**Product**
A coaxial octocopter camera drone for firms that inspect bridges, flare stacks and roofs. They now hire scaffolding or fly drones that only look down.

**What it must do**
- Carry 1.2 kg, camera included. Typical camera: 140 x 74 mm body, 0.56 kg with lens, 1/4-20 UNC socket.
- Point the lens from straight up to straight down (180°), and sweep a downward view 90° from side to side, both at 180°/s.
- Fly for 15 minutes with the camera.
- Stay up if one motor stops, at any permitted mass.

**Limits**
- Take-off mass 5.4 kg with camera and small packs; never above 8 kg.
- At most 1,150 mm across the motors' diagonal and 350 mm high.
- Hover on 840 W at 14.8 V.
- Level touchdown at 1 m/s at 8 kg without damage.
- Dry weather, -10 to 40 °C.

**Safety**
- A stop command that works whatever the flight controller does, and halts the rotors within 1 s.
- Descent by parachute with at most 69 J at the ground, the limit for flying over built-up areas.

**Must fit**
- Customers' 14.8 V packs, with plugs for 110 A steady: 3.25 Ah, 45 x 140 x 28 mm; or 10 Ah, up to 50 x 165 x 48 mm.
- A car: the rotor arms must pack away, and no mistake in unpacking may leave a motor wrongly connected or turning the wrong way.

**Business**
- 30 aircraft a year.
- Price about €15,000 without camera; materials and bought units at most €4,500.
- We have machine, sheet-metal and electronics shops, and regular suppliers of mouldings, castings, composites, printed parts, extrusions, springs and coatings.

## Design

**Thrust with one motor dead**

At 8 kg each arm carries 8 x 9.81 / 4 = 19.6 N. If a motor stops, its partner on that arm must carry this alone. I choose motors and propellers for 22 N a rotor at full speed, so 44 N an arm and 176 N in all, 2.2 times the greatest weight. The upper propellers are 380 mm. The lower ones are 340 mm with more pitch, because they work in air already moving down. Partners turn opposite ways and neighbouring arms alternate, so the yaw torques cancel.

**A lens that sees sky and ground**

Under the belly, the frame would hide everything above the camera. I hang it ahead of the nose, with its tilt axis 270 mm from the centre. This sets the motor diagonal. I want the mount outside the discs in plan, so that no camera angle can meet a blade. At 1,020 mm its widest point, the tilt servo's end, clears the front disc by 36 mm; at 950 mm under 4 mm would be left. Packs and parachute go aft as a counterweight.

The second axis could be pan or roll. A pan axis at the nose would run the yoke's shoulders into the front arm mounts after little more than 10°. Roll keeps it on the centreline and, with the lens down, sweeps the view from side to side. Heading comes from yawing the aircraft.

**Geared servos for the camera**

Direct-drive gimbal motors are smoother, but need encoders, their own controller and a finely balanced camera. The price aim decides for a standard 2 N m servo on each axis, through 25 to 36 teeth. That gives 2 x 1.44 x 0.95 = 2.7 N m at peak and a third of it, 0.9 N m, steadily: enough to hold 12 N standing 75 mm off the axis. Tilting 180° takes 259° of the servo's 270°.

The roll shaft runs in two 15 x 24 x 5 mm bearings, 37 mm apart. Payload and mount, about 17 N at the tilt axis, load the front one with 17 x (148.5 + 37) / 37 = 85 N, small against a static rating above 1 kN. Four pairs of polyurethane bushes stand between shaft and yoke, in rows 30 mm apart to resist the camera's overhang.

**Arms that fit only where they belong**

Folding arms would lay the front arm across the rear one's root and flex the motor leads. I make them slide out instead. Each is a 25 x 23 mm carbon tube. At full thrust its bending stress at the frame's edge is 44 x (510 - 192) / 435 mm³ = 32 MPa.

The root plug enters a socket block, and a slit acetal clamp grips the tube 186 mm from the centre. A key meets the plug before the contacts do. It sits to one side or the other by the arm's rotor sense, so an arm fits only its own diagonal. Plus is the top row in every socket, so the two arms of a diagonal can change places. Each motor has its own pair of 3.5 mm contacts, good for 30 A against 23 A, and briefly for 60 A against 39 A. A thumb screw locks the plug.

**Pods on four bolts**

Four M3 bolts draw two motor plates, two hollow frames and four clamp halves together on each tube. Frames and clamps are printed in nylon powder: at 240 and 480 a year they would hardly repay moulds. Nylon shrinks more than steel in the cold, so a disc spring under each nut keeps the stack tight.

**Sheet for the frame, and what it weighs**

Two 1.5 mm plates, 30 mm apart, hold the arm blocks between them. In 6061 aluminium they would weigh 363 g. The mass target decides for carbon laminate, which saves about 148 g at the same thickness. It is milled, needs no tooling and is easily changed at 30 sets a year, but costs more than laser-cut aluminium. Clinched standoffs could split it, so the power board's are glued in. The camera mount's sheet and the motor plates are laser-cut aluminium, the first for stiffness, the others to spread the motors' heat.

The roll housing, the frame's arm clamps and the legs' joints are milled, hubs, shafts and gear blanks turned, and the arms' socket blocks and plugs printed in nylon. The yoke's posts and tray rails are sawn from bar and tapped. The canopy is formed from ASA sheet over one simple tool.

**Landing**

The legs are 12 x 10 mm carbon tubes, splayed 36°, and are the main springs. At 8 kg and 1 m/s each takes 1 J. At about 43 N/mm, with an assumed modulus of 60 GPa, that means about 300 N a foot, and 300 x 109 / 88 mm³ = 370 MPa in the tube. Each leg's bracket stands on the through-bolts of the arm's blocks, so the sheet is not bent.

**Current, stop and parachute**

Hovering takes 840 / 14.8 = 57 A, but all motors at rated torque take 182 A. One plug carries 110 A, so two packs work in parallel at 91 A each. They are strapped into a printed drawer that slides in at the tail; with its foam fillers out it is meant to take the large packs too.

The power board hangs over a belly hatch. Each motor has its own 40 A fuse, so a shorted controller stops one rotor only. A latch on the board replaces the throttle signals with braking pulses, without the flight controller. In the air it also fires a bought 7.5 m² parachute, which leaves straight aft between the rear discs. Its bridle lifts the canopy off its snap catches.

**Leads through the joints**

Six leads run inside each arm tube, leave its outer end and turn back into the pod. The camera mount's leads pass through the roll shaft's 11 mm bore with their plugs on. Two thin cores for video and shutter go through a hollow tilt axle, so they twist rather than bend.

**Assembly and service**

Sockets, clamps and posts go on the bottom plate, and the top plate closes the frame. The roll unit is built and its backlash set on the bench; it then slides into the nose whole. The power board goes up through the hatch and is wired from below. Legs, yoke, cradle and arms follow, then canopy and packs, with the propellers last. Arms, legs and packs come off from outside.

**Check against the brief**

- Payload: 1.2 kg, met: 12 N at 26 mm from the tilt axis takes 0.3 of 0.9 N m, and the front bearing 85 N of 1 kN. The camera socket fits a slotted tray.
- Camera travel: 180° tilt and 90° roll, met. Speed of 180°/s: to be tested; the servo must turn at 180 x 1.44 = 259°/s, which its maker must confirm.
- Size: 1,020 of 1,150 mm diagonal and 308 of 350 mm high, met.
- Take-off mass 5.4 kg: missed, at an estimated 6.1 kg wired. Laminate for the camera mount's sheet too would save 0.1 kg, if a trial shows it stiff enough. Other parts must yield the rest of the 0.7 kg; which ones is still to be worked out.
- 8 kg ceiling: an estimated 7.8 kg with large packs and full payload; to be weighed.
- Hover on 840 W: to be tested. Ideal power at 6.1 kg is about 440 W, so motors and propellers must reach 52 per cent together.
- 15 minutes: missed. Small packs give 6.5 Ah x 0.8 / 57 A = 5.5 minutes; large ones about 13.4 at 7.1 kg. The 0.7 kg to be saved would make that 13.4 x (7.1 / 6.4)^1.5 = 15.7 minutes; to be tested, as it rests on the 840 W. Will the buyer accept less from small ones?
- Packs: the small ones fit, and each plug carries 91 A of its 110 A steadily and 156 A of 250 A for 10 s, met. Two large ones with their 1.5 mm straps take 2 x (50 + 3) = 106 mm, the drawer's whole width, and 165 mm its whole length; it must grow to give them play.
- One motor stopped: 22 N against 19.6 N holds the weight, with little left for steering; to be tested. The partner's current must be worked out: much above its rated 23 A, it needs a larger motor.
- Touchdown: to be tested. The leg's seat in its acetal knuckle is the weak place: at 6 x 300 x 109 / (12 x 18²) = 50 MPa it nears the yield of about 65, so it must be deeper. The tube's strength is to be had from its maker.
- Stop within 1 s: 0.2 s to latch and about 0.3 s to brake; to be tested. The latch learns from the flight controller that it is airborne; how the parachute fires if that signal fails must be settled before release.
- Parachute: 3.8 m/s and 57 J at 8 kg in the thin air of 40 °C, with a drag coefficient of 1.3; to be tested. A coefficient of 1.08 would still keep to 69 J. With 6 m² it would be 57 x 7.5 / 6 = 71 J, too much; the larger cloth is why the tube is 49 mm high. The legs may break.
- Arms: met; they slide out, and the key and fixed polarity rule out a wrong connection or rotor sense.
- Weather: the motors are open, which suits dry weather only. Pod tightness at -10 °C is to be tested, as is the electronics' heat at 40 °C.
- Cost: not costed; a priced parts list must be set against the €4,500 and, with labour added, against the €15,000 price. Printed nylon and standard servos serve it; carbon laminate in place of laser-cut aluminium works against it, at a price still to be worked out.

One weakness remains with the user: the paralleled packs must be charged alike. If not, the fuller one can set the other on fire. The power board needs a transistor switch for each pack, which closes only when their voltages agree and then stays closed in flight; its heat and its room on the board are still to be checked.

**Weight and unequal packs**

The model that follows has neither the pack switches nor the 0.7 kg of savings yet. The switches hold up its release. So do the savings: 5.4 kg and 15 minutes hang on them, and the switches add weight when only 0.2 kg is left under 8 kg.

design.py (build123d, millimetres) builds the pieces and their assembly, and ends with product, the parts list, where each made piece names the folder of its shop programs. Its other words: bodies: what moves as one, the first standing still; joins: how the copies of a body hold; joints: a tree, each at 0 in the pose drawn; couples: gears, screws, belts and cables; cables: drawn only; order: each copy with the way it comes from, and how far; show: about six seconds of the product at work; carries: the load of its use; yearly: how many are made in a year; spec: the ratings, loads, sizes and flows of such a product; drives: what moves each axis; tools: tool points with their payload; balances: it walks, flies, swims or balances. Part 1 of 4:

FILE: design.py
"""Coaxial eight-rotor inspection drone with a roll and tilt camera mount. The nose points to -y."""
import math

from build123d import *


# ---- Stock and screw holes
SHEET = 1.5
THICK_SHEET = 2
M3, M4, M6, M2_5 = 3, 4, 6, 2.5
M3_CORE, M3_CLEAR, M4_CLEAR, M2_5_CLEAR = 2.5, 3.4, 4.5, 2.9
TAP_DEPTH, PILOT_DEPTH = 8, 10  # blind M3 holes
WASHER, LARGE_WASHER, M6_WASHER = 0.5, 0.8, 1.6
LEAD_IN = 0.4
INSERT = (5, 4)  # heat-set M4 insert: outside and length
SIDES = (1, -1)

# ---- Arms: x runs out from the aircraft's centre
ARM_ANGLES = {"front left": -45, "rear left": 45, "rear right": 135, "front right": 225}
MOTOR_RADIUS = 510
TUBE_D, TUBE_BORE = 25, 23
PLUG_START, PLUG_HEAD, PLUG_SPIGOT = 112, 16, 22
PLUG_FLOOR, PLUG_BORE, PLUG_PLAY, PLUG_LUG = 20, 19, 0.3, (2.8, 3.3)  # the lug clocks it in the tube's notch
GLUE_PLAY, TUBE_PLAY = 0.1, 0.1
COLLAR_D, COLLAR_LENGTH = 26.8, 22
# The arm connector, as (y, z). Plus is the top row and minus the bottom row on every arm and in every socket; each motor has a column of its own
POLE_COLUMN, POLE_ROW = 4.8, 3
POWER_POLES = {(level, pole): (-level * POLE_COLUMN, pole * POLE_ROW) for level in SIDES for pole in SIDES}  # upper (1) or lower motor, plus (1) or minus
THROTTLE_POLES = {level: (0, level * POLE_ROW) for level in SIDES}
POWER_CONTACT, THROTTLE_CONTACT = (3.5, 4.4, 3.5), (2, 2.7, 1.7)  # 3.5 and 2 mm bullet contacts: pin, barrel, and the lead (14 and 22 AWG)
CONTACT_PIN, CONTACT_CUP, CONTACT_SOCKET, CONTACT_SUNK, CONTACT_PLAY = 7.5, 5.5, 13, 0.5, 0.3
CONNECTOR_CORNER, CONNECTOR_SUNK, CONNECTOR_PLAY = 3.3, 10, 0.25  # the socket's nose enters the root plug, in which the pins lie sunk
CONNECTOR = (2 * (POLE_COLUMN + CONNECTOR_CORNER), 2 * (POLE_ROW + CONNECTOR_CORNER))
CONNECTOR_AT = PLUG_START + CONNECTOR_SUNK
SOCKET_HALF, SOCKET_FLANGE, FLOAT, END_FLOAT = 20, (21, 16, 2), 0.5, 0.2  # the frame's half floats on its flange
KEEPER, KEEPER_SCREW = (39, 20), 15.8
KEYWAY, KEYWAY_ROOT, KEY_ANGLE, KEY_PLAY = (5, 15), 9, 20, 0.4  # width and length; from the top, to one side or the other
ARM_PIN, TUBE_NOTCH = (3, 6), 2  # spring pins clock the pod on the tube, in line with its notch
LOCK_AT, LOCK_SEAT, THUMB_SCREW = 119, 12, (8, 16, 9.5)  # the insert's face lies so far under the axis; length, head and its height

# ---- Centre frame
FRAME_GAP = 30
EAR_END, EAR_WIDTH = 192, 54
EAR_WINDOW_AT, EAR_WINDOW, EAR_BAR = 156, (46, 28), 4
BOLT_SPREAD = 21
SOCKET_START, SOCKET_END, SOCKET_BOLTS = 106, 131, (113, 125)
SOCKET_PLAY, SLEEVE_WALL, SLEEVE_RIB = 0.3, 1.5, 7
BLOCK_WIDTH, CLAMP_THICK = 52, 12
CLAMP_AT = EAR_END - CLAMP_THICK / 2
SLEEVE_END = EAR_END - CLAMP_THICK - 0.2
SLIT, CLAMP_LUG = 1, (5, 12)
RAIL_OUTSIDE, RAIL_INSIDE, RAIL_END = 113, 104, 75
DECK = (132, 208)
SIDE_WINDOW = [(66, 37), (76, 37), (RAIL_INSIDE, 64)]
NOSE_WIDTH, NOSE_END = 104, -125
NOSE_POST = (42, -119)
TAIL_END = 240
TAIL_POSTS = [(s * 60.5, y) for y in (118, 232) for s in SIDES]
SADDLE, SADDLE_PITCH, SADDLE_TURN = (7, 1.2, 4.5), 24, 16  # the bridle's eye straps: width, thickness, eye
LEAD_HOLES_AT, LEAD_HOLE_ROWS = 54, (-32, -12)
SNAP_BUSH, SNAP_HEAD, SNAP_BARB = (14, 11.5, 3.5), (16, 0.8), 0.35  # hole, bore, length
HATCH_PLAY, HATCH_LAP, HATCH_COVER = 2, 3, 1
PANEL_LENGTH, PANEL_X, PANEL_SHEET = 98, 109.8, 1
PANEL_POST, PANEL_POST_AT = (9, 14), (108.5, 53)
PEG_D, PEG_PLAY, PANEL_POST_POCKET = 3, 0.3, (6.5, 6.5, 25)

# ---- Canopy
CANOPY_RIM, CANOPY_HEIGHT, CANOPY_HALF = -13, 85, 74
CANOPY_FULLNESS, CANOPY_DRAFT = 2.5, 3
CANOPY_NOSE, NOSE_RUN, CANOPY_TAIL, TAIL_RUN = -117, 122, 262, 28
CANOPY_CORNER, CANOPY_WALL = 10, 0.85
CANOPY_SILL, SKIRT_HALF, SKIRT_START = 21, 35, 120
TAIL_DOOR, CHUTE_DOOR = 112, (90, 241, 6)  # the ways out for the packs, and for the parachute: its width, start and corner
LANYARD_EYE, LANYARD_AT = 3, (-24, 6)  # in the right skirt
CATCH_ROWS, CATCH_EAR = (0, 170), (154, 76)
CATCH_AT, CATCH_Z, CATCH_SLOT = 64, -6, (6, 16, 4)  # slot: straight, the cutter's diameter, height
CATCH_FACE, CATCH_BARB, CATCH_SLOT_AT = 72.55, (1.3, 12), 78.5  # barb: reach and width
CATCH_FINGER, CATCH_LIP, CATCH_PLAY, CATCH_HEIGHT = (2.4, 24), (2, 16), 0.3, 13  # thickness and length of each

# ---- Pods: x runs out from the motor's axis, z = 0 is the motor plate's outer face
POD_INNER, POD_OUTER, POD_WIDTH, POD_CORNER, LOBE_R = -94, 36, 52, 5, 14
POD_FRAME, POD_WALL, POD_BOSS = 12, 1.8, 7.6
POD_CLAMPS, POD_CLAMP_WIDTH, POD_CLAMP_HEIGHT, POD_CLAMP_GAP = (-81, 27), 50, 17.5, 0.6
POD_CLAMP_POCKET, POD_CLAMP_SADDLE = (6, 17), 2.2  # hollow from the back, between crown and bolt; the wall left on the tube
POD_SPACER = (8, 3.2, 3)  # between clamp and frame, on each bolt
POD_BOLTS = [(x, s * BOLT_SPREAD) for x in POD_CLAMPS for s in SIDES]
POD_HALF = POD_CLAMP_HEIGHT + POD_SPACER[2] + POD_FRAME + SHEET
VENTS_AT, VENT_PITCH, VENT = (-48, 10), 9, (12.5, 3.5)
POD_SPRING = (10, 3.2, 0.5)  # a disc spring under each nut keeps the plastic stack tight in the cold
PHASE_HOLE_AT = -80
ESC = (50, 26, 8)
ESC_AT = -45
TUBE_START, TUBE_END = PLUG_START + PLUG_HEAD, MOTOR_RADIUS + POD_CLAMPS[1] + CLAMP_THICK / 2

# ---- Motors and propellers
MOTOR_D, MOTOR_HEIGHT, MOTOR_BASE_D, MOTOR_BASE = 37, 30, 33, 8
MOTOR_HOLES = [(9.5, 0), (-9.5, 0), (0, 12.5), (0, -12.5)]
MOTOR_SHAFT, MOTOR_BEARING, MOTOR_STEM = 5, (11, 5), 13  # 685 bearings
STATOR_D, STATOR_STACK, BELL_CAP = 31, 15, 5
ADAPTER_D, ADAPTER_HEIGHT, ADAPTER_FLANGE = 20, 12, 4.5
ADAPTER_PCD, ADAPTER_SCREWS = 14.5, 3
ADAPTER_FLUTES, ADAPTER_FLUTE, ADAPTER_FLUTE_AT = 6, 6.2, 7.8
PILOT_LENGTH = 2
STUD_D, STUD_LENGTH, STUD_PLAIN = 6, 24, 6
HUB_D, HUB_HEIGHT = 19, 8
PROP_WASHER = (20, 11, 2.5)  # foot, top, height
UPPER_PITCH, LOWER_PITCH = 120, 190
# Blade stations: radius, chord, thickness, offset toward the leading edge
UPPER_BLADE = [(5, 13, 5.5, 0), (18, 16, 5, 0), (35, 26, 4, 1), (60, 37, 3.4, 2), (90, 42, 3, 2), (120, 41, 2.6, 2), (150, 34, 2.1, 1), (172, 25, 1.6, 0), (184, 16, 1.3, 0), (190, 6, 1, 0)]
LOWER_BLADE = [(5, 12, 5.5, 0), (18, 15, 5, 0), (35, 28, 4.2, 0), (55, 39, 3.6, 0), (80, 41, 3.1, 0), (105, 37, 2.6, 0), (130, 30, 2.1, 0), (150, 22, 1.6, 0), (164, 15, 1.3, 0), (170, 8, 1, 0)]
# The aerofoil, in parts of chord and thickness
BLADE_BACK = [(0.5, 0), (0.44, 0.3), (0.25, 0.54), (0, 0.58), (-0.25, 0.42), (-0.44, 0.12), (-0.5, -0.15)]
BLADE_FACE = [(-0.5, -0.15), (-0.44, -0.28), (-0.25, -0.32), (0, -0.36), (0.25, -0.38), (0.44, -0.26), (0.5, 0)]
CW, CCW = -1, 1
# Each rotor: arm, upper (1) or lower (-1), sense from above, angle of its blades
ROTORS = [("front left", 1, CCW, 66), ("front left", -1, CW, 129), ("rear left", 1, CW, 44), ("rear left", -1, CCW, 51),
          ("rear right", 1, CCW, 118), ("rear right", -1, CW, 52), ("front right", 1, CW, 130), ("front right", -1, CCW, 172)]
ARM_HANDS = [sense for _, level, sense, _ in ROTORS if level > 0]

# ---- Legs
LEG_D, LEG_BORE, LEG_LENGTH, LEG_SPLAY = 12, 10, 200, 36
LEG_TURN = -6  # each leg stands a little off its arm's line
BRACKET_AT, BRACKET_WIDTH, BRACKET_BASE = 156, 22, 4
BRACKET_OUTLINE = [(-20, 0), (-20, -22), (-17, -33), (-7, -32), (-1, -24), (6, -27), (14, -26), (20, -18), (20, 0)]
BRACKET_PIVOT, BRACKET_LOCK = (10, -19.5), (-13, -26)
BRACKET_CORNER, BRACKET_EYE = 5.2, (-6, -14, 9)  # the opening in its cheeks: place and size
BRACKET_BOLTS = [(x, s * BOLT_SPREAD) for x in (SOCKET_BOLTS[1], CLAMP_AT) for s in SIDES]  # the ear's through-bolts, in socket block and root clamp
BRACKET_TOE, BRACKET_TOE_ROOT, BRACKET_WINDOW, BELLY_WINDOW = 10, (15, 6), 24, (34, 22)  # a toe reaches from each corner to its bolt
TONGUE, TONGUE_PLAY, KNUCKLE_WIDTH, KNUCKLE_SHOULDER, KNUCKLE_END = 16, 0.2, 29, -10, -23
KNUCKLE_OUTLINE = [(-10, KNUCKLE_END), (14, KNUCKLE_END), (14, KNUCKLE_SHOULDER), (6, 7), (-20, 16), (-30, 12), (-28, 3), (-10, -5)]
KNUCKLE_BOLT, KNUCKLE_SLIT_ROOT, LEG_TOP = (9.5, -16.5), 5, -5
FOOT_D, FOOT_BORE, FOOT_LENGTH, FOOT_SOLE, FOOT_ROUND = 15.5, 11.6, 27, 4, 5

# ---- Camera mount: heights from its two axes, which cross
GIMBAL_Z, TILT_Y, TILT_POSE = -13, -270, 4
MODULE, PINION_TEETH, WHEEL_TEETH, GEAR_FACE, BACKLASH = 0.8, 25, 36, 6, 0.06
GEAR_CENTRES = MODULE * (PINION_TEETH + WHEEL_TEETH) / 2
GEAR_RATIO = WHEEL_TEETH / PINION_TEETH  # the tilt's 180 degrees take 259 of the servo's 270
SPLINE_D, SPLINE_TEETH, SPLINE_LENGTH, SPLINE_PLAY, SPLINE_SCREW = 5.9, 25, 3.4, 0.04, 4.8  # 25-tooth servo spline
SPLINE_ROOT, SPLINE_GROOVE = 0.9 * SPLINE_D, 1.3 * SPLINE_D / SPLINE_TEETH
PINION_RECESS, PINION_FLOOR = 14, SPLINE_LENGTH + 0.2
SERVO_CASE, SERVO_UP, SERVO_DOWN, SERVO_AXIS = (40.4, 20), 10, 26.7, 10.1  # standard servo case
SERVO_EARS, SERVO_EAR, SERVO_PITCH, SERVO_SEAT = 54.5, 2.5, (49.5, 10), 12
SERVO_COLLAR, SERVO_SUNK = (13, 1.6), 2
SERVO_HOLE = 4.4  # its play on M3 screws sets the gears' backlash, on the bench and with the wheel in place
SERVO_MIDDLE = SERVO_AXIS - SERVO_CASE[0] / 2
SERVO_HOLES = [(SERVO_MIDDLE + a * SERVO_PITCH[0] / 2, b * SERVO_PITCH[1] / 2) for a in SIDES for b in SIDES]
ROLL_BEARING, TILT_BEARING = (15, 17.9, 24, 5), (5, 7.6, 13, 4)  # 6802 and 695: bore, inner ring, outside, width
HOUSING_FRONT, HOUSING_LENGTH, HOUSING_HEAD, HOUSING_BOSS = -124, 42, 17, 14  # only its head reaches the top plate
HOUSING_FOOT, HOUSING_WAIST, HOUSING_EYE, HOUSING_NOTCH = (23.5, 8), (18, 12.5), (7, 11), (33, -62)
HOUSING_TOP_SCREW, HOUSING_FOOT_SCREW, HOUSING_SCREW_ROWS = 9, 20, (-112, -87)
RETAINERS, SERVO_PLATE_SCREWS = [(s * 14.8, 4) for s in SIDES], [(s * 15.5, 2) for s in SIDES]
BEARING_SPACER, BEARING_SHOULDER = HOUSING_LENGTH - 2 * ROLL_BEARING[3], 22
FLANGE_D, FLANGE_THICK, FLANGE_PCD, SHAFT_NECK, SHAFT_BORE = 29, 5, 23, (17, 3), 11  # the bore passes the leads with their plugs
ROLL_HUB, ROLL_HUB_D, ROLL_WHEEL_BORE, CLIP_RECESS = (12, 15.5), 22, 15.02, (23, 1.2)
SET_SCREW_AT, SHAFT_FLAT, SHAFT_FLAT_LENGTH = 9.3, 7, 6
CIRCLIP_GROOVE, SHAFT_TIP = (14.3, 1.1), 2.3  # DIN 471 15 x 1
AXLE_GROOVE, AXLE_TIP = (4.8, 0.7), 1.7  # DIN 471 5 x 0.6
CIRCLIPS = {15: (14.3, 1, 2.2, 3.6, 3.4, 3.3), 5: (4.8, 0.6, 1.1, 2.5, 1.7, 0.8)}  # groove, thickness, back, lug's height and width, gap
HOUSING_BACK = HOUSING_FRONT + HOUSING_LENGTH
ROLL_WHEEL_Y = HOUSING_BACK + ROLL_HUB[1]
ROLL_SERVO_ANGLE = 40
ROLL_SERVO = (GEAR_CENTRES * math.cos(math.radians(ROLL_SERVO_ANGLE)), ROLL_WHEEL_Y + SERVO_SEAT, GIMBAL_Z + GEAR_CENTRES * math.sin(math.radians(ROLL_SERVO_ANGLE)))
SERVO_PLATE, SERVO_PLATE_RIM = 3, 4
SERVO_POST = ROLL_SERVO[1] - SERVO_EAR - HOUSING_BACK - SERVO_PLATE
SERVO_POSTS = [(ROLL_SERVO[0] + x, ROLL_SERVO[2] - GIMBAL_Z + y) for x, y in SERVO_HOLES]
FLANGE_Y = HOUSING_FRONT - SHAFT_NECK[1] - FLANGE_THICK
DAMPER_SHEET, GROMMET, GROMMET_RIM = 3, (12, 8, 2.5), 6.3  # grommet: outside, waist, each cushion
SLEEVE = (6, 3.2, DAMPER_SHEET + 2 * GROMMET[2])
GROMMET_X, GROMMET_ROWS = 22, (8, -22)  # the rows stand 30 apart against the camera's overhang; the lower one hangs under the yoke
GROMMETS = [(s * GROMMET_X, z) for s in SIDES for z in GROMMET_ROWS]
BUSH, SHAFT_BUSH, BUSH_FLANGE = (9, 5.6, 3), (14, SHAFT_BORE, DAMPER_SHEET), 1  # cable bushes: hole, bore, length
BACK_WEB_Y = FLANGE_Y - DAMPER_SHEET - GROMMET[2]
BACK_WEB, BACK_WEB_SCREWS, BACK_WEB_RIM, BACK_WEB_CORNER = 6, (34, 53), 3, 3.2  # a milled frame, screwed straight to both yoke plates
BACK_WEB_EAR, BACK_WEB_ROOT, BACK_WEB_WINDOW, YOKE_NOTCH_PLAY = 11, 1.5, 35, 1
YOKE_GAP, YOKE_TIP = 30, -307
YOKE_OUTLINE = [(62, -129), (137, -204), (137, YOKE_TIP), (122, YOKE_TIP), (122, -240), (113, -203), (66, -153)]
WEB_X = 129
YOKE_POST, WEB_SCREWS, WEB_PLAY, POST_TAP = (6, 8), (-4, 4), 0.2, (6, 7.5)  # bar across and along its web; thread and drill depth at its ends
CORNER_WEB_AT = (90, -171)
CORNER_POSTS, SIDE_POSTS = (-34, 34), (-30, 67.5)  # along each web
TAB, TAB_PLAY = 10, 0.3
CORNER_TABS, SIDE_TABS = (-16, 16), (-14, 50)
AXLE_D, AXLE_FLATS, AXLE_STEP, AXLE_BORE, AXLE_STUB, AXLE_THREAD = 11, 9, 7.2, 3.1, 9, 7
AXLE_BUSH = (3, 2.4, 32)  # lines the axle in which the camera's lead twists
HUB_FACE, TILT_HUB_D, TILT_HUB_PCD, TILT_HUB_LENGTH, TILT_HUB_LIP = 111.5, 25, 19, 9.5, 11
TILT_SEAT = TILT_BEARING[2] - 0.01
AXLE_SHOULDER = AXLE_STUB + WEB_X - HUB_FACE - TILT_HUB_LENGTH
AXLE_LENGTH = AXLE_SHOULDER + TILT_BEARING[3] + AXLE_TIP
CHEEK_GAP = 10
CHEEK_X = HUB_FACE - 2 * SHEET - CHEEK_GAP
CHEEK_HALF, CHEEK_TOP, HANGER_BOTTOM = 17, 57, -32
CHEEK_SPACERS = [(0, 48), (-10, -24), (10, -24)]
CHEEK_SLOTS, CHEEK_SLOT_TOP, CHEEK_SLOT = (-10, 0, 10), 40, 3.5
TRAY_Z, TRAY_FRONT, TRAY_SIDE_END, TRAY_BACK, TRAY_PLAY = -47, -22, 50, 72, 0.3
TRAY_SLOTS, TRAY_SLOT = (-42, -28, -12, 6, 28, 42), (58, 6.6)  # 1/4-20 camera screw
RAIL_WIDTH, RAIL, RAIL_LENGTH, RAIL_AT, RAIL_SIDE_HOLES, RAIL_FLOOR_HOLES = 8, 6, 60, 14, (-24, 24), (-14, 14)
PAD = (100, 30, 3)
CAMERA, CAMERA_AT, LENS_AT = (140, 34, 74), (-15, 57), (6, -7)
CAMERA_FLOOR = TRAY_Z + PAD[2]
CAMERA_SCREW = (LENS_AT[0], 50)

# ---- Electrics
# The power board hangs face down over the hatch. Places on it are as seen from below, nose down
BOARD, BOARD_AT, BOARD_CORNER, BOARD_THICK = (96, 104), 28, 3, 2
BOARD_HOLES = [(a * 42, b * 17) for a in SIDES for b in SIDES]
STANDOFF, BOARD_POST, BOARD_STUD = (4.2, 6), 25, 6
BOARD_BACK = FRAME_GAP / 2 + SHEET - STANDOFF[1]
BOARD_FACE = BOARD_BACK - BOARD_THICK
COVER_Z = BOARD_FACE - BOARD_POST - HATCH_COVER
HATCH = (BOARD[0] + 2 * HATCH_PLAY, BOARD[1] + 2 * HATCH_PLAY)
ARM_PLUS, ARM_MINUS, TERMINAL_HEIGHT, ARM_HEADER = [(42, 26.5), (42, 37.5)], (29, 45), 6.5, (43, 6)  # in each quarter: a plus terminal for each motor, their minus, and the throttle header
CONVERTER_ROWS, OUTLET_AT = [13.5 + 8.5 * k for k in range(5)], 15
HEADERS = {"throttle": (0, -47.5), "controller": (0, -10), "radio": (15.5, -47.5), "parachute": (-15.5, -47.5),
           **{name: (OUTLET_AT, v) for name, v in zip(("switch", "video", "roll", "tilt"), CONVERTER_ROWS[1:])}}
INLET_AT, INLET, INLET_PITCH, INLET_TAIL, INLET_HOLE = 22, (26, 13, 18), 13, 6, 6.3  # QS8 socket
PLUG_NOSE, PLUG_GRIP = (22, 9.6, 14), 26  # QS8 plug
PACK, PACK_PAD, PACK_FILLER = (45, 140, 28), (43, 136, 2), 12  # a foam block fills the drawer behind each short pack
BAY, BAY_FRONT, BAY_WALL, BAY_PLAY = (106, 165, 54), 102, 1.4, 0.4  # takes two packs of up to 50 x 165 x 48
BAY_FLOOR, BAY_HALF = FRAME_GAP / 2 - BAY[2], BAY[0] / 2 + BAY_WALL
DRAWER_TOP, DRAWER_RUNNER, DRAWER_STOP, DRAWER_PULL = -19, (2.8, 2.4), 10, (50, 7)  # runner: reach and thickness
DRAWER_RIB, DRAWER_RIBS, DRAWER_TAB = (2, 4), (-57, -19, 19, 57), (11, 3)  # ribs under its floor, counted from the packs' middle; tab: width and thickness
DRAWER_LOCK = (64.5, -29)  # its two thumb screws
GUIDE_AT, GUIDE_LENGTH, GUIDE_LIP, GUIDE_LUG, GUIDE_BOSS = 175, 136, 1.7, 10, 7  # the two rails in which it slides
GUIDE_END, GUIDE_BOTTOM = GUIDE_AT + GUIDE_LENGTH / 2, DRAWER_TOP - DRAWER_RUNNER[1] - GUIDE_LIP
PACK_AT, STRAP = (BAY[0] / 4, BAY_FRONT + PACK[1] / 2), (20, 1.5)
DAMPER = (8, 10)
DAMPERS, CONTROLLER_AT = [(a * 28, b * 32) for a in SIDES for b in SIDES], -38
CONTROLLER, CONTROLLER_SCREWS = (44, 60, 14), [(a * 15.25, b * 15.25) for a in SIDES for b in SIDES]  # 30.5 square
SIGNAL_PLUG, PORT_DEPTH, PORT_ROWS = (7.5, 4, 8), 4, (-22, -11, 0, 11, 22)
PORTS = [(1, y) for y in PORT_ROWS[2:]] + [(-1, y) for y in PORT_ROWS[:1] + PORT_ROWS[2:]]
SWITCH_AT, SWITCH_HOLE = (-66.5, 207), 7.2  # reached from behind, between the rear discs
EJECTOR, EJECTOR_ROUNDS, EJECTOR_CAP, CHUTE_AT = (82, 240, 49), (9, 17), 6, 122  # the parachute's flat tube, 0.79 litre behind its cap
CHUTE_SCREWS, CHUTE_FOOT, TRIGGER = [(s * 46, y) for y in (-12, 64) for s in SIDES], (10, 5), (26, (16, 40, 14))  # the trigger's box: its middle from the tube's front, and its size
CONVERTER = ((76, 22), (24, 40, 9))  # on the camera tray: place and size
# Boxes on the deck: place and size
DISPLAY, TRANSMITTER, RECEIVER, RECORDER = ((0, -46), (36, 26, 6)), ((-46, -62), (20, 34, 9)), ((46, -61), (18, 32, 9)), ((-52, 28), (18, 26, 7))
ANTENNA = ((-52.5, 214), (20, 20, 12))  # the compass lies at the tail, far from the heavy leads

PLATE_IN, PLATE_OUT = FRAME_GAP / 2, FRAME_GAP / 2 + SHEET
SIN_LEG, COS_LEG = math.sin(math.radians(LEG_SPLAY)), math.cos(math.radians(LEG_SPLAY))
FOOT_END = -LEG_TOP + LEG_LENGTH + FOOT_SOLE
ARM_HEIGHT = PLATE_OUT - BRACKET_PIVOT[1] + (FOOT_END - FOOT_ROUND) * COS_LEG + (FOOT_D / 2 - FOOT_ROUND) * SIN_LEG + FOOT_ROUND
CONTROLLER_Z = PLATE_OUT + DAMPER[1] + SHEET
ON_BASE = (Align.CENTER, Align.CENTER, Align.MIN)
HANGING = (Align.CENTER, Align.CENTER, Align.MAX)


# ---------------------------------------------------------------- Shared features
def turned(x, y, angle):
    a = math.radians(angle)
    return x * math.cos(a) - y * math.sin(a), x * math.sin(a) + y * math.cos(a)


def on_arms(points):
    return [turned(x, y, angle) for angle in ARM_ANGLES.values() for x, y in points]


def on_circle(pcd, count, start=0):
    return [turned(pcd / 2, 0, start + 360 * k / count) for k in range(count)]


def both_sides(half):
    return half + [(-x, y) for x, y in reversed(half)]


def pierce(points, d):
    with Locations(*points):
        Circle(d / 2, mode=Mode.SUBTRACT)


def window(points, size, corner):
    with Locations(*points):
        RectangleRounded(*size, corner, mode=Mode.SUBTRACT)


def rounded_outline(points, radius):
    with BuildSketch(mode=Mode.PRIVATE) as outline:
        Polygon(*points, align=None)
        fillet(outline.vertices(), radius)
    return outline.sketch


def lathe_section(profile):
    """A half section from (radius, z) points."""
    with BuildSketch(Plane.XZ, mode=Mode.PRIVATE) as section:
        Polygon(*profile, align=None)
    return section.sketch


def blind_m3(places):
    with Locations(*places):
        Cylinder(M3 / 2, TAP_DEPTH, align=HANGING, mode=Mode.SUBTRACT)
        Cylinder(M3_CORE / 2, PILOT_DEPTH, align=HANGING, mode=Mode.SUBTRACT)


def at(x=0, y=0, z=0, way="+z"):
    """A place whose own z points the given way."""
    turn = {"+z": (0, 0, 0), "-z": (180, 0, 0), "+x": (0, 90, 0), "-x": (0, -90, 0), "+y": (-90, 0, 0), "-y": (90, 0, 0)}[way]
    return Location((x, y, z), turn)


def spun(angle):
    return Location((0, 0, 0), (0, 0, angle))


# ---------------------------------------------------------------- Centre frame
QUARTERS = [(1, -1), (1, 1), (-1, 1), (-1, -1)]  # in the order of the arms
ALL_BOLTS = on_arms([(x, s * BOLT_SPREAD) for x in (*SOCKET_BOLTS, CLAMP_AT) for s in SIDES])
BRIDLE_BOLT = turned(SOCKET_BOLTS[0], BOLT_SPREAD, ARM_ANGLES["rear left"])
BRIDLE_POST = tuple(u - v for u, v in zip(BRIDLE_BOLT, turned(SADDLE_PITCH, 0, SADDLE_TURN)))
BRIDLE_BOLTS, BRIDLE_POSTS = ([(a * x, b * y) for a, b in QUARTERS] for x, y in (BRIDLE_BOLT, BRIDLE_POST))
LEG_BOLTS = on_arms(BRACKET_BOLTS)
FRAME_BOLTS = [bolt for bolt in ALL_BOLTS if all(math.dist(bolt, other) > 1 for other in BRIDLE_BOLTS + LEG_BOLTS)]
NOSE_POSTS = [(s * NOSE_POST[0], NOSE_POST[1]) for s in SIDES]
PANEL_POSTS = [(a * PANEL_POST_AT[0], b * PANEL_POST_AT[1]) for a in SIDES for b in SIDES]
HOUSING_TOP_HOLES = [(s * HOUSING_TOP_SCREW, HOUSING_SCREW_ROWS[0]) for s in SIDES]
HOUSING_FOOT_HOLES = [(s * HOUSING_FOOT_SCREW, y) for y in HOUSING_SCREW_ROWS for s in SIDES]
BOARD_POSTS = [(x, BOARD_AT + y) for x, y in BOARD_HOLES]
DAMPER_HOLES = [(x, CONTROLLER_AT + y) for x, y in DAMPERS]
CHUTE_HOLES = [(x, CHUTE_AT + y) for x, y in CHUTE_SCREWS]
CATCH_SCREWS = (-7, 7)
CATCH_HOLES = [(s * CATCH_AT, row + y) for row in CATCH_ROWS for s in SIDES for y in CATCH_SCREWS]
LEAD_HOLES = [(s * LEAD_HOLES_AT, y) for s in SIDES for y in LEAD_HOLE_ROWS]
GUIDE_INSIDE = BAY_HALF + BAY_PLAY


def frame_outline():
    """What both frame plates share: deck, nose, tail, rails, four ears and the through holes."""
    with BuildSketch(mode=Mode.PRIVATE) as outline:
        Rectangle(*DECK)
        Rectangle(2 * RAIL_OUTSIDE, 2 * RAIL_END)
        Rectangle(NOSE_WIDTH, -NOSE_END, align=(Align.CENTER, Align.MAX))
        Rectangle(DECK[0], TAIL_END, align=(Align.CENTER, Align.MIN))
        with PolarLocations(EAR_END / 2, 4, 45):
            Rectangle(EAR_END, EAR_WIDTH)
        fillet(outline.vertices(), 3)
        pierce(ALL_BOLTS + NOSE_POSTS + BRIDLE_POSTS + TAIL_POSTS, M3_CLEAR)
        pierce(PANEL_POSTS, PEG_D + PEG_PLAY)
    return outline.sketch


def side_window(corners):
    return rounded_outline(corners + [(x, -y) for x, y in reversed(corners)], 1.5)


def ear_window():
    with BuildSketch(mode=Mode.PRIVATE) as triangles:
        Rectangle(*EAR_WINDOW)
        for s in SIDES:
            Rectangle(2 * EAR_WINDOW[0], EAR_BAR, rotation=s * math.degrees(math.atan2(EAR_WINDOW[1], EAR_WINDOW[0])), mode=Mode.SUBTRACT)
        fillet(triangles.vertices(), 0.8)
    return triangles.sketch


def make_top_plate():
    outline, side, cross = frame_outline(), side_window(SIDE_WINDOW), ear_window()
    with BuildPart() as plate:
        with BuildSketch():
            add(outline)
            with PolarLocations(0, 2):
                add(side, mode=Mode.SUBTRACT)
            with PolarLocations(EAR_WINDOW_AT, 4, 45):
                add(cross, mode=Mode.SUBTRACT)
            pierce(LEAD_HOLES, SNAP_BUSH[0])
            window([(0, -90)], (56, 20), 6)  # under the canopy's nose
            window([(0, 13)], (68, 26), 6)
            window([(0, 66)], (68, 64), 6)  # under the parachute
            window([(0, 148)], (108, 62), 8)
            window([(0, 212)], (80, 40), 8)
            window([(0, -19)], (42, 22), 6)
            window([(52, 28)], (16, 22), 6)
            pierce(HOUSING_TOP_HOLES + DAMPER_HOLES + CHUTE_HOLES, M3_CLEAR)
            pierce(BOARD_POSTS, STANDOFF[0] + GLUE_PLAY)
        extrude(amount=SHEET)
    return plate.part


def make_bottom_plate():
    outline, side = frame_outline(), side_window([(78, 38), SIDE_WINDOW[-1]])
    with BuildPart() as plate:
        with BuildSketch():
            add(outline)
            with PolarLocations(0, 2):
                add(side, mode=Mode.SUBTRACT)
            with Locations((0, CATCH_ROWS[1] + 8)):
                RectangleRounded(*CATCH_EAR, 4)
            window([(0, NOSE_END)], (HOUSING_NOTCH[0], 2 * (HOUSING_NOTCH[1] - NOSE_END)), 2)  # the roll unit slides in here
            window([(0, BOARD_AT)], HATCH, 4)  # the power board goes in and is wired here
            window([(0, TAIL_END)], (2 * (GUIDE_INSIDE + BAY_WALL + BAY_PLAY), 2 * (TAIL_END - BAY_FRONT + BAY_WALL + BAY_PLAY)), 1)  # the packs slide in here
            window([(s * 45, -56) for s in SIDES], (28, 34), 6)
            pierce(HOUSING_FOOT_HOLES + CATCH_HOLES, M3_CLEAR)
            pierce(on_arms([(LOCK_AT, 0)]), M4_CLEAR)
            with PolarLocations(BRACKET_AT, 4, 45):
                RectangleRounded(*BELLY_WINDOW, 6, mode=Mode.SUBTRACT)
            pierce([SWITCH_AT], SWITCH_HOLE)
        extrude(amount=SHEET)
    return plate.part


def make_hatch_cover():
    """Guards the power board and lets air to it. It comes off only with both pack plugs pulled."""
    with BuildPart() as cover:
        with BuildSketch():
            RectangleRounded(HATCH[0] + 2 * HATCH_LAP, HATCH[1] + 2 * HATCH_LAP, 6)
            pierce(BOARD_HOLES, M3_CLEAR)
            window([(s * INLET_AT, 0) for s in SIDES], (INLET[0] + 2, INLET[1] + 2), 2)
            with GridLocations(8, 64, 9, 2):
                SlotOverall(34, 4, rotation=90, mode=Mode.SUBTRACT)
        extrude(amount=HATCH_COVER)
    return cover.part


def make_pack_tray():
    """An open drawer. The packs are strapped into it on the bench, against its front stops; their leads drop into the notches between these."""
    width, length, _ = BAY
    front, back, under, height = BAY_FRONT - BAY_WALL, BAY_FRONT + length + BAY_WALL, BAY_FLOOR - BAY_WALL, DRAWER_TOP - BAY_FLOOR
    reach, runner = DRAWER_RUNNER
    with BuildPart() as tray:
        with Locations((0, front, under)):
            Box(2 * BAY_HALF, back - front, height + BAY_WALL, align=(Align.CENTER, Align.MIN, Align.MIN))
        with BuildSketch(Plane.XY.offset(DRAWER_TOP)):  # runners, tapered to find the rails
            Polygon(*both_sides([(BAY_HALF, front), (BAY_HALF + reach, front + 2 * reach), (BAY_HALF + reach, GUIDE_END)]), align=None)
        extrude(amount=-runner)
        with BuildSketch(Plane.XZ.offset(-GUIDE_END)):  # tabs, which meet the rails' ends
            with Locations((0, DRAWER_LOCK[1])):
                SlotCenterToCenter(2 * DRAWER_LOCK[0], DRAWER_TAB[0])
                Rectangle(2 * (BAY_HALF + reach), height)
            pierce([(s * DRAWER_LOCK[0], DRAWER_LOCK[1]) for s in SIDES], M4_CLEAR)
        extrude(amount=-DRAWER_TAB[1])
        with Locations((0, BAY_FRONT, BAY_FLOOR)):
            Box(width, length, height, align=(Align.CENTER, Align.MIN, Align.MIN), mode=Mode.SUBTRACT)
        with Locations(*[(s * PACK_AT[0], front, BAY_FLOOR + PACK_PAD[2]) for s in SIDES]):
            Box(width / 2 - 2 * DRAWER_STOP, 4 * BAY_WALL, height, align=ON_BASE, mode=Mode.SUBTRACT)
        with BuildSketch(Plane.YZ):  # cooling windows
            with Locations((PACK_AT[1], BAY_FLOOR + (height - runner) / 2)), GridLocations(32, 0, 4, 1):
                RectangleRounded(25, 10, 4)
        extrude(amount=width, both=True, mode=Mode.SUBTRACT)
        with BuildSketch(Plane.XY.offset(BAY_FLOOR)):  # slots for the straps, and windows between the ribs
            with Locations((0, PACK_AT[1])):
                Rectangle(width / 2 - PACK[0], STRAP[0] + 2)
                with GridLocations(2 * PACK_AT[0], DRAWER_RIBS[3] - DRAWER_RIBS[2], 2, 3):
                    RectangleRounded(33, 28, 6)
            with Locations(*[(s * (PACK_AT[0] + PACK[0] / 2 + 1.75), PACK_AT[1]) for s in SIDES]):
                Rectangle(3.5, STRAP[0] + 2)
        extrude(amount=-BAY_WALL, mode=Mode.SUBTRACT)
        with Locations(*[(0, PACK_AT[1] + y, under) for y in DRAWER_RIBS]):
            Box(2 * BAY_HALF, *DRAWER_RIB, align=HANGING)
        with Locations((0, back - DRAWER_RIB[0] / 2, under)):
            Box(DRAWER_PULL[0], DRAWER_RIB[0], DRAWER_PULL[1], align=HANGING)  # finger pull
    return tray.part


def make_pack_rail():
    """Screwed under the tail's posts, its web against the top plate. The drawer runs in its groove; alike at both ends, it serves either side."""
    groove, top = BAY_HALF + DRAWER_RUNNER[0] + BAY_PLAY, -PLATE_OUT
    post_x, posts = TAIL_POSTS[0][0], [y - GUIDE_AT for _, y in TAIL_POSTS[::2]]
    with BuildPart() as rail:
        with BuildSketch(Plane.XZ):
            Polygon((GUIDE_INSIDE, GUIDE_BOTTOM), (groove + BAY_WALL, GUIDE_BOTTOM), (groove + BAY_WALL, top), (GUIDE_INSIDE + BAY_WALL, top), (GUIDE_INSIDE + BAY_WALL, PLATE_IN),
                    (GUIDE_INSIDE, PLATE_IN), align=None)
        extrude(amount=GUIDE_LENGTH / 2, both=True)
        with Locations(*[(post_x, y, top) for y in posts]):
            Box(GUIDE_LUG, GUIDE_LUG, top - GUIDE_BOTTOM, align=HANGING)
            Cylinder(M3_CLEAR / 2, top - GUIDE_BOTTOM, align=HANGING, mode=Mode.SUBTRACT)
        with BuildSketch(*[Plane.XZ.offset(s * (GUIDE_LENGTH - GUIDE_BOSS) / 2) for s in SIDES]):  # a boss for the thumb screw's insert
            with Locations(DRAWER_LOCK):
                Circle(GUIDE_LUG / 2)
            Polygon((groove, top), (groove, GUIDE_BOTTOM), (DRAWER_LOCK[0] - GUIDE_LUG / 2, DRAWER_LOCK[1]), (DRAWER_LOCK[0] + GUIDE_LUG / 2, DRAWER_LOCK[1]), (post_x + GUIDE_LUG / 2, top), align=None)
            pierce([DRAWER_LOCK], INSERT[0])
        extrude(amount=GUIDE_BOSS / 2, both=True)
        with Locations((groove, 0, DRAWER_TOP - DRAWER_RUNNER[1])):
            Box(GUIDE_LUG, GUIDE_LENGTH, DRAWER_RUNNER[1] + BAY_PLAY, align=(Align.MAX, Align.CENTER, Align.MIN), mode=Mode.SUBTRACT)
        with BuildSketch(Plane.YZ.offset(GUIDE_INSIDE)):  # cooling windows
            with GridLocations(32, 0, 4, 1):
                RectangleRounded(25, 21, 8)
        extrude(amount=BAY_WALL, mode=Mode.SUBTRACT)
    return rail.part


def make_pack_pad():
    with BuildPart() as pad:
        with BuildSketch():
            RectangleRounded(*PACK_PAD[:2], 4)
        extrude(amount=PACK_PAD[2])
    return pad.part


def make_pack_filler():
    with BuildPart() as filler:
        with BuildSketch():
            RectangleRounded(PACK_PAD[0], BAY[1] - PACK[1], 2)
        extrude(amount=PACK_FILLER)
    return filler.part


def make_side_panel():
    with BuildPart() as panel:
        with BuildSketch():
            RectangleRounded(PANEL_LENGTH, FRAME_GAP - 0.2, 1)
        extrude(amount=PANEL_SHEET)
    return panel.part


def make_panel_post():
    groove = PANEL_LENGTH / 2 + 0.2 - PANEL_POST_AT[1] + PANEL_POST[1] / 2
    with BuildPart() as post:
        Box(*PANEL_POST, FRAME_GAP)
        fillet(post.edges().filter_by(Axis.Z), 0.8)
        Cylinder(PEG_D / 2, FRAME_GAP + 2 * SHEET - 0.2)
        with Locations((PANEL_X + PANEL_SHEET / 2 - PANEL_POST_AT[0], -PANEL_POST[1] / 2)):
            Box(PANEL_SHEET + 0.5, 2 * groove, FRAME_GAP, mode=Mode.SUBTRACT)
        with Locations((-PANEL_POST[0] / 2, PANEL_POST[1] / 2 - SHEET)):
            Box(*PANEL_POST_POCKET, align=(Align.MIN, Align.MAX, Align.CENTER), mode=Mode.SUBTRACT)
    return post.part


def root_clamp_face():
    with BuildSketch(mode=Mode.PRIVATE) as face:
        Rectangle(BLOCK_WIDTH, FRAME_GAP)
        with Locations((BLOCK_WIDTH / 2, -FRAME_GAP / 2)):
            Rectangle(*CLAMP_LUG, align=(Align.MIN, Align.MIN))
        fillet(face.vertices().filter_by(lambda v: abs(v.X - BLOCK_WIDTH / 2) < 0.1 and abs(v.Y) < FRAME_GAP / 2 - 1), 3.2)
    return face.sketch


def make_root_clamp():
    """A slit block: the bolt on the slit's side draws it shut on the arm tube."""
    face = root_clamp_face()
    with BuildPart() as clamp:
        with BuildSketch(Plane.YZ):
            add(face)
            Circle((TUBE_D + TUBE_PLAY) / 2, mode=Mode.SUBTRACT)
            Rectangle(BLOCK_WIDTH, SLIT, align=(Align.MAX, Align.CENTER), mode=Mode.SUBTRACT)
        extrude(amount=CLAMP_THICK / 2, both=True)
        with Locations(at(CLAMP_THICK / 2, way="+x")):
            Cone(TUBE_D / 2 - 1, TUBE_D / 2 + LEAD_IN, 1 + LEAD_IN, align=HANGING, mode=Mode.SUBTRACT)
        with Locations(*[(0, s * BOLT_SPREAD) for s in SIDES]):
            Hole(M3_CLEAR / 2)
    return clamp.part


def socket_block(hand):
    """Its sleeve guides the arm and webs the ear out to the clamp. The key meets the root plug 4 before the connector does, and admits arms of one hand only."""
    bore, key = (TUBE_D + SOCKET_PLAY) / 2, KEYWAY[0] - KEY_PLAY
    key_axis = turned(0, KEYWAY_ROOT + KEYWAY[0] / 2, -hand * KEY_ANGLE)
    with BuildPart() as block:
        with Locations(((SOCKET_START + SOCKET_END) / 2, 0)):
            Box(SOCKET_END - SOCKET_START, BLOCK_WIDTH, FRAME_GAP)
        fillet(block.edges().filter_by(Axis.Z), 1.5)
        with BuildSketch(Plane.YZ.offset(SOCKET_START + 4)):  # pockets above and below the bore
            Rectangle(2 * BOLT_SPREAD - 8, FRAME_GAP)
            Rectangle(BLOCK_WIDTH, 7, mode=Mode.SUBTRACT)
        extrude(amount=SOCKET_END - SOCKET_START - 6, mode=Mode.SUBTRACT)
        with BuildSketch(Plane.YZ.offset(SOCKET_START)):
            Circle(bore + SLEEVE_WALL)
            Rectangle(SLEEVE_RIB, FRAME_GAP)
        extrude(amount=SLEEVE_END - SOCKET_START)
        with Locations(at(PLUG_START, way="+x")):
            Cylinder(bore, SLEEVE_END, align=ON_BASE, mode=Mode.SUBTRACT)
        with Locations(at(SLEEVE_END, way="+x")):
            Cone(bore, bore + 0.8, 0.8, align=HANGING, mode=Mode.SUBTRACT)
        with BuildSketch(Plane.YZ.offset(PLUG_START)):
            with Locations(key_axis):
                Circle(key / 2)
        extrude(amount=KEYWAY[1] - 2)
        with Locations(at(PLUG_START + KEYWAY[1] - 2, *key_axis, "+x")):
            Cone(key / 2, key / 2 - 1.2, 1.6, align=ON_BASE)  # lead-in
        with BuildSketch(Plane.YZ.offset(SOCKET_START)):
            RectangleRounded(CONNECTOR[0] + 2 * FLOAT, CONNECTOR[1] + 2 * FLOAT, CONNECTOR_CORNER + FLOAT)
        extrude(amount=PLUG_START - SOCKET_START, mode=Mode.SUBTRACT)
        with BuildSketch(Plane.YZ.offset(SOCKET_START)):
            Rectangle(SOCKET_FLANGE[0] + 2 * FLOAT, SOCKET_FLANGE[1] + 2 * FLOAT)
        extrude(amount=SOCKET_FLANGE[2] + 2 * END_FLOAT, mode=Mode.SUBTRACT)
        with Locations(*[at(SOCKET_START, s * KEEPER_SCREW, 0, "+x") for s in SIDES]):
            Cylinder(1.2, 10, align=ON_BASE, mode=Mode.SUBTRACT)  # pilot for a 2.9 tapping screw
        with Locations(*[(x, s * BOLT_SPREAD) for x in SOCKET_BOLTS for s in SIDES]):
            Cylinder(M3_CLEAR / 2, FRAME_GAP, mode=Mode.SUBTRACT)
        with Locations(*[(sum(SOCKET_BOLTS) / 2, s * BOLT_SPREAD) for s in SIDES]):
            Cylinder(2.8, FRAME_GAP, mode=Mode.SUBTRACT)  # lightening holes
        with Locations((LOCK_AT, 0)):
            Cylinder(M4_CLEAR / 2, FRAME_GAP, align=HANGING, mode=Mode.SUBTRACT)
    return block.part


def make_socket_block():
    return socket_block(CCW)


def make_socket_block_cw():
    return socket_block(CW)


def contact_chambers(start, depth):
    """Each contact lies with its soldered joint in a chamber of its own, against a shoulder; behind that its lead goes on. They are potted while mated to a master."""
    for poles, (_, barrel, wire) in ((POWER_POLES, POWER_CONTACT), (THROTTLE_POLES, THROTTLE_CONTACT)):
        with Locations(*[(z, y, start) for y, z in poles.values()]):
            Cylinder((barrel + CONTACT_PLAY) / 2, depth, align=ON_BASE, mode=Mode.SUBTRACT)
            Cylinder((wire + CONTACT_PLAY) / 2, SOCKET_HALF, align=ON_BASE, mode=Mode.SUBTRACT)


def make_arm_socket():
    """Holds the live contacts, sunk in its face. Its chamfered nose finds the root plug's recess before the pins touch."""
    with BuildPart() as half:
        with BuildSketch():
            RectangleRounded(CONNECTOR[1], CONNECTOR[0], CONNECTOR_CORNER)
        extrude(amount=SOCKET_HALF)
        chamfer(half.edges().group_by(Axis.Z)[0], LEAD_IN)
        with Locations((0, 0, CONNECTOR_AT - SOCKET_START - END_FLOAT)):
            Box(SOCKET_FLANGE[1], SOCKET_FLANGE[0], SOCKET_FLANGE[2], align=HANGING)
        contact_chambers(0, CONTACT_SUNK + CONTACT_SOCKET)
    return half.part

def make_socket_keeper():
    """Shuts the connector's flange in its pocket, and takes the push of mating."""
    with BuildPart() as keeper:
        with BuildSketch():
            RectangleRounded(*KEEPER, 3)
            window([(0, 0)], (CONNECTOR[0] + 2 * FLOAT, CONNECTOR[1] + 2 * FLOAT), CONNECTOR_CORNER + FLOAT)
            pierce([(s * KEEPER_SCREW, 0) for s in SIDES], M3_CLEAR)
        extrude(amount=SHEET)
    return keeper.part


def canopy_level(angle, wall):
    """Height, half width, nose, tail and corner radius of the vault, so many degrees up from the rim."""
    a = math.radians(angle)
    height, spread = (CANOPY_HEIGHT - wall) * math.sin(a), (1 - math.sin(a) ** CANOPY_FULLNESS) ** (1 / CANOPY_FULLNESS)
    lean = height * math.tan(math.radians(CANOPY_DRAFT))
    nose = CANOPY_NOSE + NOSE_RUN - (NOSE_RUN - wall - lean) * math.cos(a)
    tail = CANOPY_TAIL - TAIL_RUN + (TAIL_RUN - wall - lean) * math.cos(a)
    return CANOPY_RIM + height, (CANOPY_HALF - wall - lean) * spread, nose, tail, (CANOPY_CORNER - wall) * spread


def canopy_body(wall=0):
    """The canopy's vault, less a wall: level sections from the rim to the crown."""
    sections = []
    for step in range(13):
        z, half, nose, tail, corner = canopy_level(step * 7.2, wall)
        with BuildSketch(Plane((0, (nose + tail) / 2, z)), mode=Mode.PRIVATE) as section:
            RectangleRounded(2 * half, tail - nose, corner)
        sections.append(section.sketch.face().outer_wire())
    return Solid.make_loft(sections)


def make_canopy():
    outside, inside = canopy_body(), canopy_body(CANOPY_WALL)
    with BuildPart() as canopy:
        add(outside)
        add(inside, mode=Mode.SUBTRACT)
        with BuildSketch(Plane.YZ):  # notches for the four ears; the skirts between them reach the bottom plate
            for start, end in ((CANOPY_NOSE - 10, -SKIRT_HALF), (SKIRT_HALF, SKIRT_START)):
                with Locations((start, CANOPY_SILL)):
                    Rectangle(end - start, CANOPY_HEIGHT, align=(Align.MIN, Align.MAX))
        extrude(amount=CANOPY_HALF + 1, both=True, mode=Mode.SUBTRACT)
        with BuildSketch(Plane.XZ.offset(-CANOPY_TAIL - 1)):
            with Locations((0, CANOPY_SILL)):
                Rectangle(TAIL_DOOR, CANOPY_HEIGHT, align=(Align.CENTER, Align.MAX))
        extrude(amount=TAIL_RUN, mode=Mode.SUBTRACT)
        with BuildSketch(Plane.XY.offset(CANOPY_RIM)):  # the parachute's mouth stands in this notch, in the open
            with Locations((0, CHUTE_DOOR[1])):
                RectangleRounded(CHUTE_DOOR[0], 2 * TAIL_RUN, CHUTE_DOOR[2], align=(Align.CENTER, Align.MIN))
        extrude(amount=CANOPY_HEIGHT, mode=Mode.SUBTRACT)
        with Locations(at(0, *LANYARD_AT, "-x")):
            Cylinder(LANYARD_EYE / 2, CANOPY_HALF, align=ON_BASE, mode=Mode.SUBTRACT)
        with BuildSketch(Plane.XY.offset(CATCH_Z)):
            with Locations(*[(s * CATCH_SLOT_AT, row) for row in CATCH_ROWS for s in SIDES]):
                SlotCenterToCenter(*CATCH_SLOT[:2], rotation=90)
        extrude(amount=CATCH_SLOT[2] / 2, both=True, mode=Mode.SUBTRACT)
    return canopy.part


def make_canopy_catch():
    """The skirt stands on its floor, trapped behind the lip. The finger's barb holds it down with about 10 N; a firm lift, or the open parachute's bridle, frees it."""
    face, lip, floor = CATCH_FACE - CATCH_AT, CANOPY_HALF + CATCH_PLAY - CATCH_AT, CANOPY_RIM + PLATE_IN
    thick, length = CATCH_FINGER
    ledge, tip = CATCH_Z - CATCH_SLOT[2] / 2 + PLATE_IN - 0.2, face + CATCH_BARB[0]
    with BuildPart() as catch:
        with BuildSketch():
            with Locations((-4, 11)):
                Rectangle(7.5, 11 + length, align=(Align.MIN, Align.MAX))
            with Locations((-4, -length)):
                Rectangle(4 + face, 4, align=(Align.MIN, Align.MAX))
        extrude(amount=CATCH_HEIGHT)
        with BuildSketch(Plane.XZ):
            Polygon((0, 0), (lip + CATCH_LIP[0], 0), (lip + CATCH_LIP[0], CATCH_HEIGHT), (lip + 1, CATCH_HEIGHT), (lip, CATCH_HEIGHT - 1.5), (lip, floor), (0, floor), align=None)
        extrude(amount=CATCH_LIP[1] / 2, both=True)
        with Locations((face, -length, floor + 1)):
            Box(thick, length + CATCH_BARB[1] / 2, CATCH_HEIGHT - floor - 1, align=(Align.MAX, Align.MIN, Align.MIN))
        with BuildSketch(Plane.XZ):
            Polygon((face, ledge), (tip, ledge + 1), (tip, ledge + 1.3), (face, ledge + CATCH_SLOT[2] - 0.2), align=None)
        extrude(amount=CATCH_BARB[1] / 2, both=True)
        with BuildSketch(Plane.XZ):  # lead-in above the barb
            Polygon((face, ledge + CATCH_SLOT[2] - 0.2), (face, CATCH_HEIGHT), (face - 1, CATCH_HEIGHT), align=None)
        extrude(amount=2 * length, both=True, mode=Mode.SUBTRACT)
        with Locations(*[(0, y) for y in CATCH_SCREWS]):
            Cylinder(1.2, CATCH_HEIGHT, align=ON_BASE, mode=Mode.SUBTRACT)  # pilot for a 2.9 tapping screw
    return catch.part


def make_controller_plate():
    with BuildPart() as plate:
        with BuildSketch():
            RectangleRounded(2 * DAMPERS[0][0] + 10, 2 * DAMPERS[0][1] + 10, 5)
            pierce(DAMPERS + CONTROLLER_SCREWS, M3_CLEAR)
            pierce([(0, 0)], 26)
            window([(0, s * 27) for s in SIDES], (40, 11), 4)
            window([(s * 25, 0) for s in SIDES], (8, 46), 3)
        extrude(amount=SHEET)
    return plate.part


def make_power_board():
    with BuildPart() as board:
        with BuildSketch():
            RectangleRounded(*BOARD, BOARD_CORNER)
            pierce(BOARD_HOLES, 3.2)
            pierce([(a * INLET_AT + b * INLET_PITCH / 2, 0) for a in SIDES for b in SIDES], INLET_HOLE)
        extrude(amount=BOARD_THICK)
    return board.part


# ---------------------------------------------------------------- Arms and pods
def root_plug(hand):
    """The arm's half of the connector, and its insulator: the pins lie sunk in its recess. The keyway's side tells the arm's hand."""
    head, spigot, end = (TUBE_D - GLUE_PLAY) / 2, (TUBE_BORE - PLUG_PLAY) / 2, PLUG_HEAD + PLUG_SPIGOT
    section = lathe_section([(0, 0), (head - 1, 0), (head, 1), (head, PLUG_HEAD), (spigot, PLUG_HEAD), (spigot, end - LEAD_IN), (spigot - LEAD_IN, end),
                             (PLUG_BORE / 2, end), (PLUG_BORE / 2, PLUG_FLOOR), (0, PLUG_FLOOR)])
    with BuildPart() as plug:
        revolve(section)
        with BuildSketch(Plane.YZ.offset(PLUG_BORE / 2 + 1)):
            with Locations((0, PLUG_HEAD)):
                SlotOverall(2 * PLUG_LUG[1], PLUG_LUG[0], rotation=90)
        extrude(amount=head - PLUG_BORE / 2 - 1.1)
        with BuildSketch():
            RectangleRounded(CONNECTOR[1] + 2 * CONNECTOR_PLAY, CONNECTOR[0] + 2 * CONNECTOR_PLAY, CONNECTOR_CORNER + CONNECTOR_PLAY)
        extrude(amount=CONNECTOR_SUNK, mode=Mode.SUBTRACT)
        chamfer(plug.faces().sort_by(Axis.Z)[0].inner_wires()[0].edges(), 0.6)
        contact_chambers(CONNECTOR_SUNK, CONTACT_CUP)
        with BuildSketch():
            with PolarLocations(KEYWAY_ROOT + KEYWAY[0], 1, 180 - hand * KEY_ANGLE):
                SlotOverall(2 * KEYWAY[0], KEYWAY[0])
        extrude(amount=KEYWAY[1], mode=Mode.SUBTRACT)
        with Locations(at(LOCK_SEAT - INSERT[1] - 0.5, 0, LOCK_AT - PLUG_START, "+x")):
            Cylinder(INSERT[0] / 2, TUBE_D, align=ON_BASE, mode=Mode.SUBTRACT)
    return plug.part


def make_root_plug():
    return root_plug(CCW)


def make_root_plug_cw():
    return root_plug(CW)


def make_stop_collar():
    with BuildPart() as collar:
        Cylinder(COLLAR_D / 2, COLLAR_LENGTH, align=ON_BASE)
        Hole((TUBE_D + GLUE_PLAY) / 2)
    return collar.part


def pod_outline(inset=0):
    with BuildSketch(mode=Mode.PRIVATE) as outline:
        with Locations(((POD_INNER + POD_OUTER) / 2, 0)):
            Rectangle(POD_OUTER - POD_INNER - 2 * inset, POD_WIDTH - 2 * inset)
        with Locations((POD_OUTER, 0)):
            Circle(LOBE_R - inset)
        fillet(outline.vertices().filter_by(lambda v: abs(v.Y) > 1), POD_CORNER - inset)
    return outline.sketch


def make_motor_plate():
    outline = pod_outline()
    with BuildPart() as plate:
        with BuildSketch():
            add(outline)
            pierce(POD_BOLTS + MOTOR_HOLES, M3_CLEAR)
            pierce([(0, 0)], 10)  # clears the shaft's end
            with Locations((VENTS_AT[0], 0)), GridLocations(VENT_PITCH, 2 * VENTS_AT[1], 5, 2):
                SlotOverall(*VENT, rotation=90, mode=Mode.SUBTRACT)
            pierce([(PHASE_HOLE_AT, 0)], SNAP_BUSH[0])
        extrude(amount=SHEET)
    return plate.part


def make_pod_frame():
    outside, inside = pod_outline(), pod_outline(POD_WALL)
    with BuildPart() as frame:
        with BuildSketch():
            add(outside)
            add(inside, mode=Mode.SUBTRACT)
            for x, y in POD_BOLTS:  # a boss round each bolt, grown from the side wall
                with Locations((x, y)):
                    Circle(POD_BOSS / 2)
                    Rectangle(POD_BOSS, POD_WIDTH / 2 - BOLT_SPREAD - POD_WALL / 2, align=(Align.CENTER, Align.MIN if y > 0 else Align.MAX))
            pierce(POD_BOLTS, M3_CLEAR)
        extrude(amount=POD_FRAME)
    return frame.part


def make_pod_clamp():
    """One of a pair, which the pod's bolts draw together on the tube. The lower one carries a pin that stands in the tube's wall."""
    with BuildPart() as clamp:
        with BuildSketch(Plane.YZ):
            with Locations((0, POD_CLAMP_GAP / 2)):
                Rectangle(POD_CLAMP_WIDTH, POD_CLAMP_HEIGHT - POD_CLAMP_GAP / 2, align=(Align.CENTER, Align.MIN))
            Circle(TUBE_D / 2, mode=Mode.SUBTRACT)
        extrude(amount=CLAMP_THICK / 2, both=True)
        with BuildSketch(Plane.YZ):
            with Locations(*[(s * sum(POD_CLAMP_POCKET) / 2, POD_CLAMP_HEIGHT) for s in SIDES]):
                Rectangle(POD_CLAMP_POCKET[1] - POD_CLAMP_POCKET[0], POD_CLAMP_HEIGHT - POD_CLAMP_SADDLE, align=(Align.CENTER, Align.MAX))
            Circle(TUBE_D / 2 + POD_CLAMP_SADDLE, mode=Mode.SUBTRACT)
        extrude(amount=CLAMP_THICK / 2 - POD_WALL, both=True, mode=Mode.SUBTRACT)
        with Locations(*[(0, s * BOLT_SPREAD) for s in SIDES]):
            Hole(M3_CLEAR / 2)
        Hole(ARM_PIN[0] / 2)
    return clamp.part


ADAPTER_HOLES = on_circle(ADAPTER_PCD, ADAPTER_SCREWS)


def make_propeller_adapter():
    stud, top = STUD_D / 2, ADAPTER_HEIGHT + STUD_LENGTH
    section = lathe_section([(0, PILOT_LENGTH + 1), (MOTOR_SHAFT / 2, PILOT_LENGTH + 1), (MOTOR_SHAFT / 2, 0), (ADAPTER_D / 2, 0), (ADAPTER_D / 2, ADAPTER_HEIGHT - LEAD_IN),
                             (ADAPTER_D / 2 - LEAD_IN, ADAPTER_HEIGHT), (stud, ADAPTER_HEIGHT), (stud, top - 0.8), (stud - 0.8, top), (0, top)])
    with BuildPart() as adapter:
        revolve(section)
        with BuildSketch(Plane.XY.offset(ADAPTER_FLANGE)):  # flutes; every other one takes a screw's head
            with PolarLocations(ADAPTER_FLUTE_AT + 3, ADAPTER_FLUTES):
                SlotCenterToCenter(6, ADAPTER_FLUTE)
        extrude(amount=ADAPTER_HEIGHT, mode=Mode.SUBTRACT)
        with Locations(*ADAPTER_HOLES):
            Hole(M2_5_CLEAR / 2)
    return adapter.part


def make_propeller_washer():
    foot, top, height = PROP_WASHER
    section = lathe_section([(STUD_D / 2 + 0.1, 0), (foot / 2, 0), (foot / 2, 1), (top / 2, height), (STUD_D / 2 + 0.1, height)])
    with BuildPart() as washer:
        revolve(section)
    return washer.part


# ---------------------------------------------------------------- Legs
BRACKET_HOLES = [turned(x - BRACKET_AT, y, -LEG_TURN) for x, y in BRACKET_BOLTS]
KNUCKLE_LOCK = turned(BRACKET_LOCK[0] - BRACKET_PIVOT[0], BRACKET_LOCK[1] - BRACKET_PIVOT[1], -LEG_SPLAY)


def bracket_cheek():
    with BuildSketch(mode=Mode.PRIVATE) as cheek:
        Polygon(*BRACKET_OUTLINE, align=None)
        fillet(cheek.vertices().filter_by(lambda v: v.Y < -1), BRACKET_CORNER)
        pierce([BRACKET_PIVOT, BRACKET_LOCK], M4 + 0.1)
        pierce([BRACKET_EYE[:2]], BRACKET_EYE[2])
    return cheek.sketch
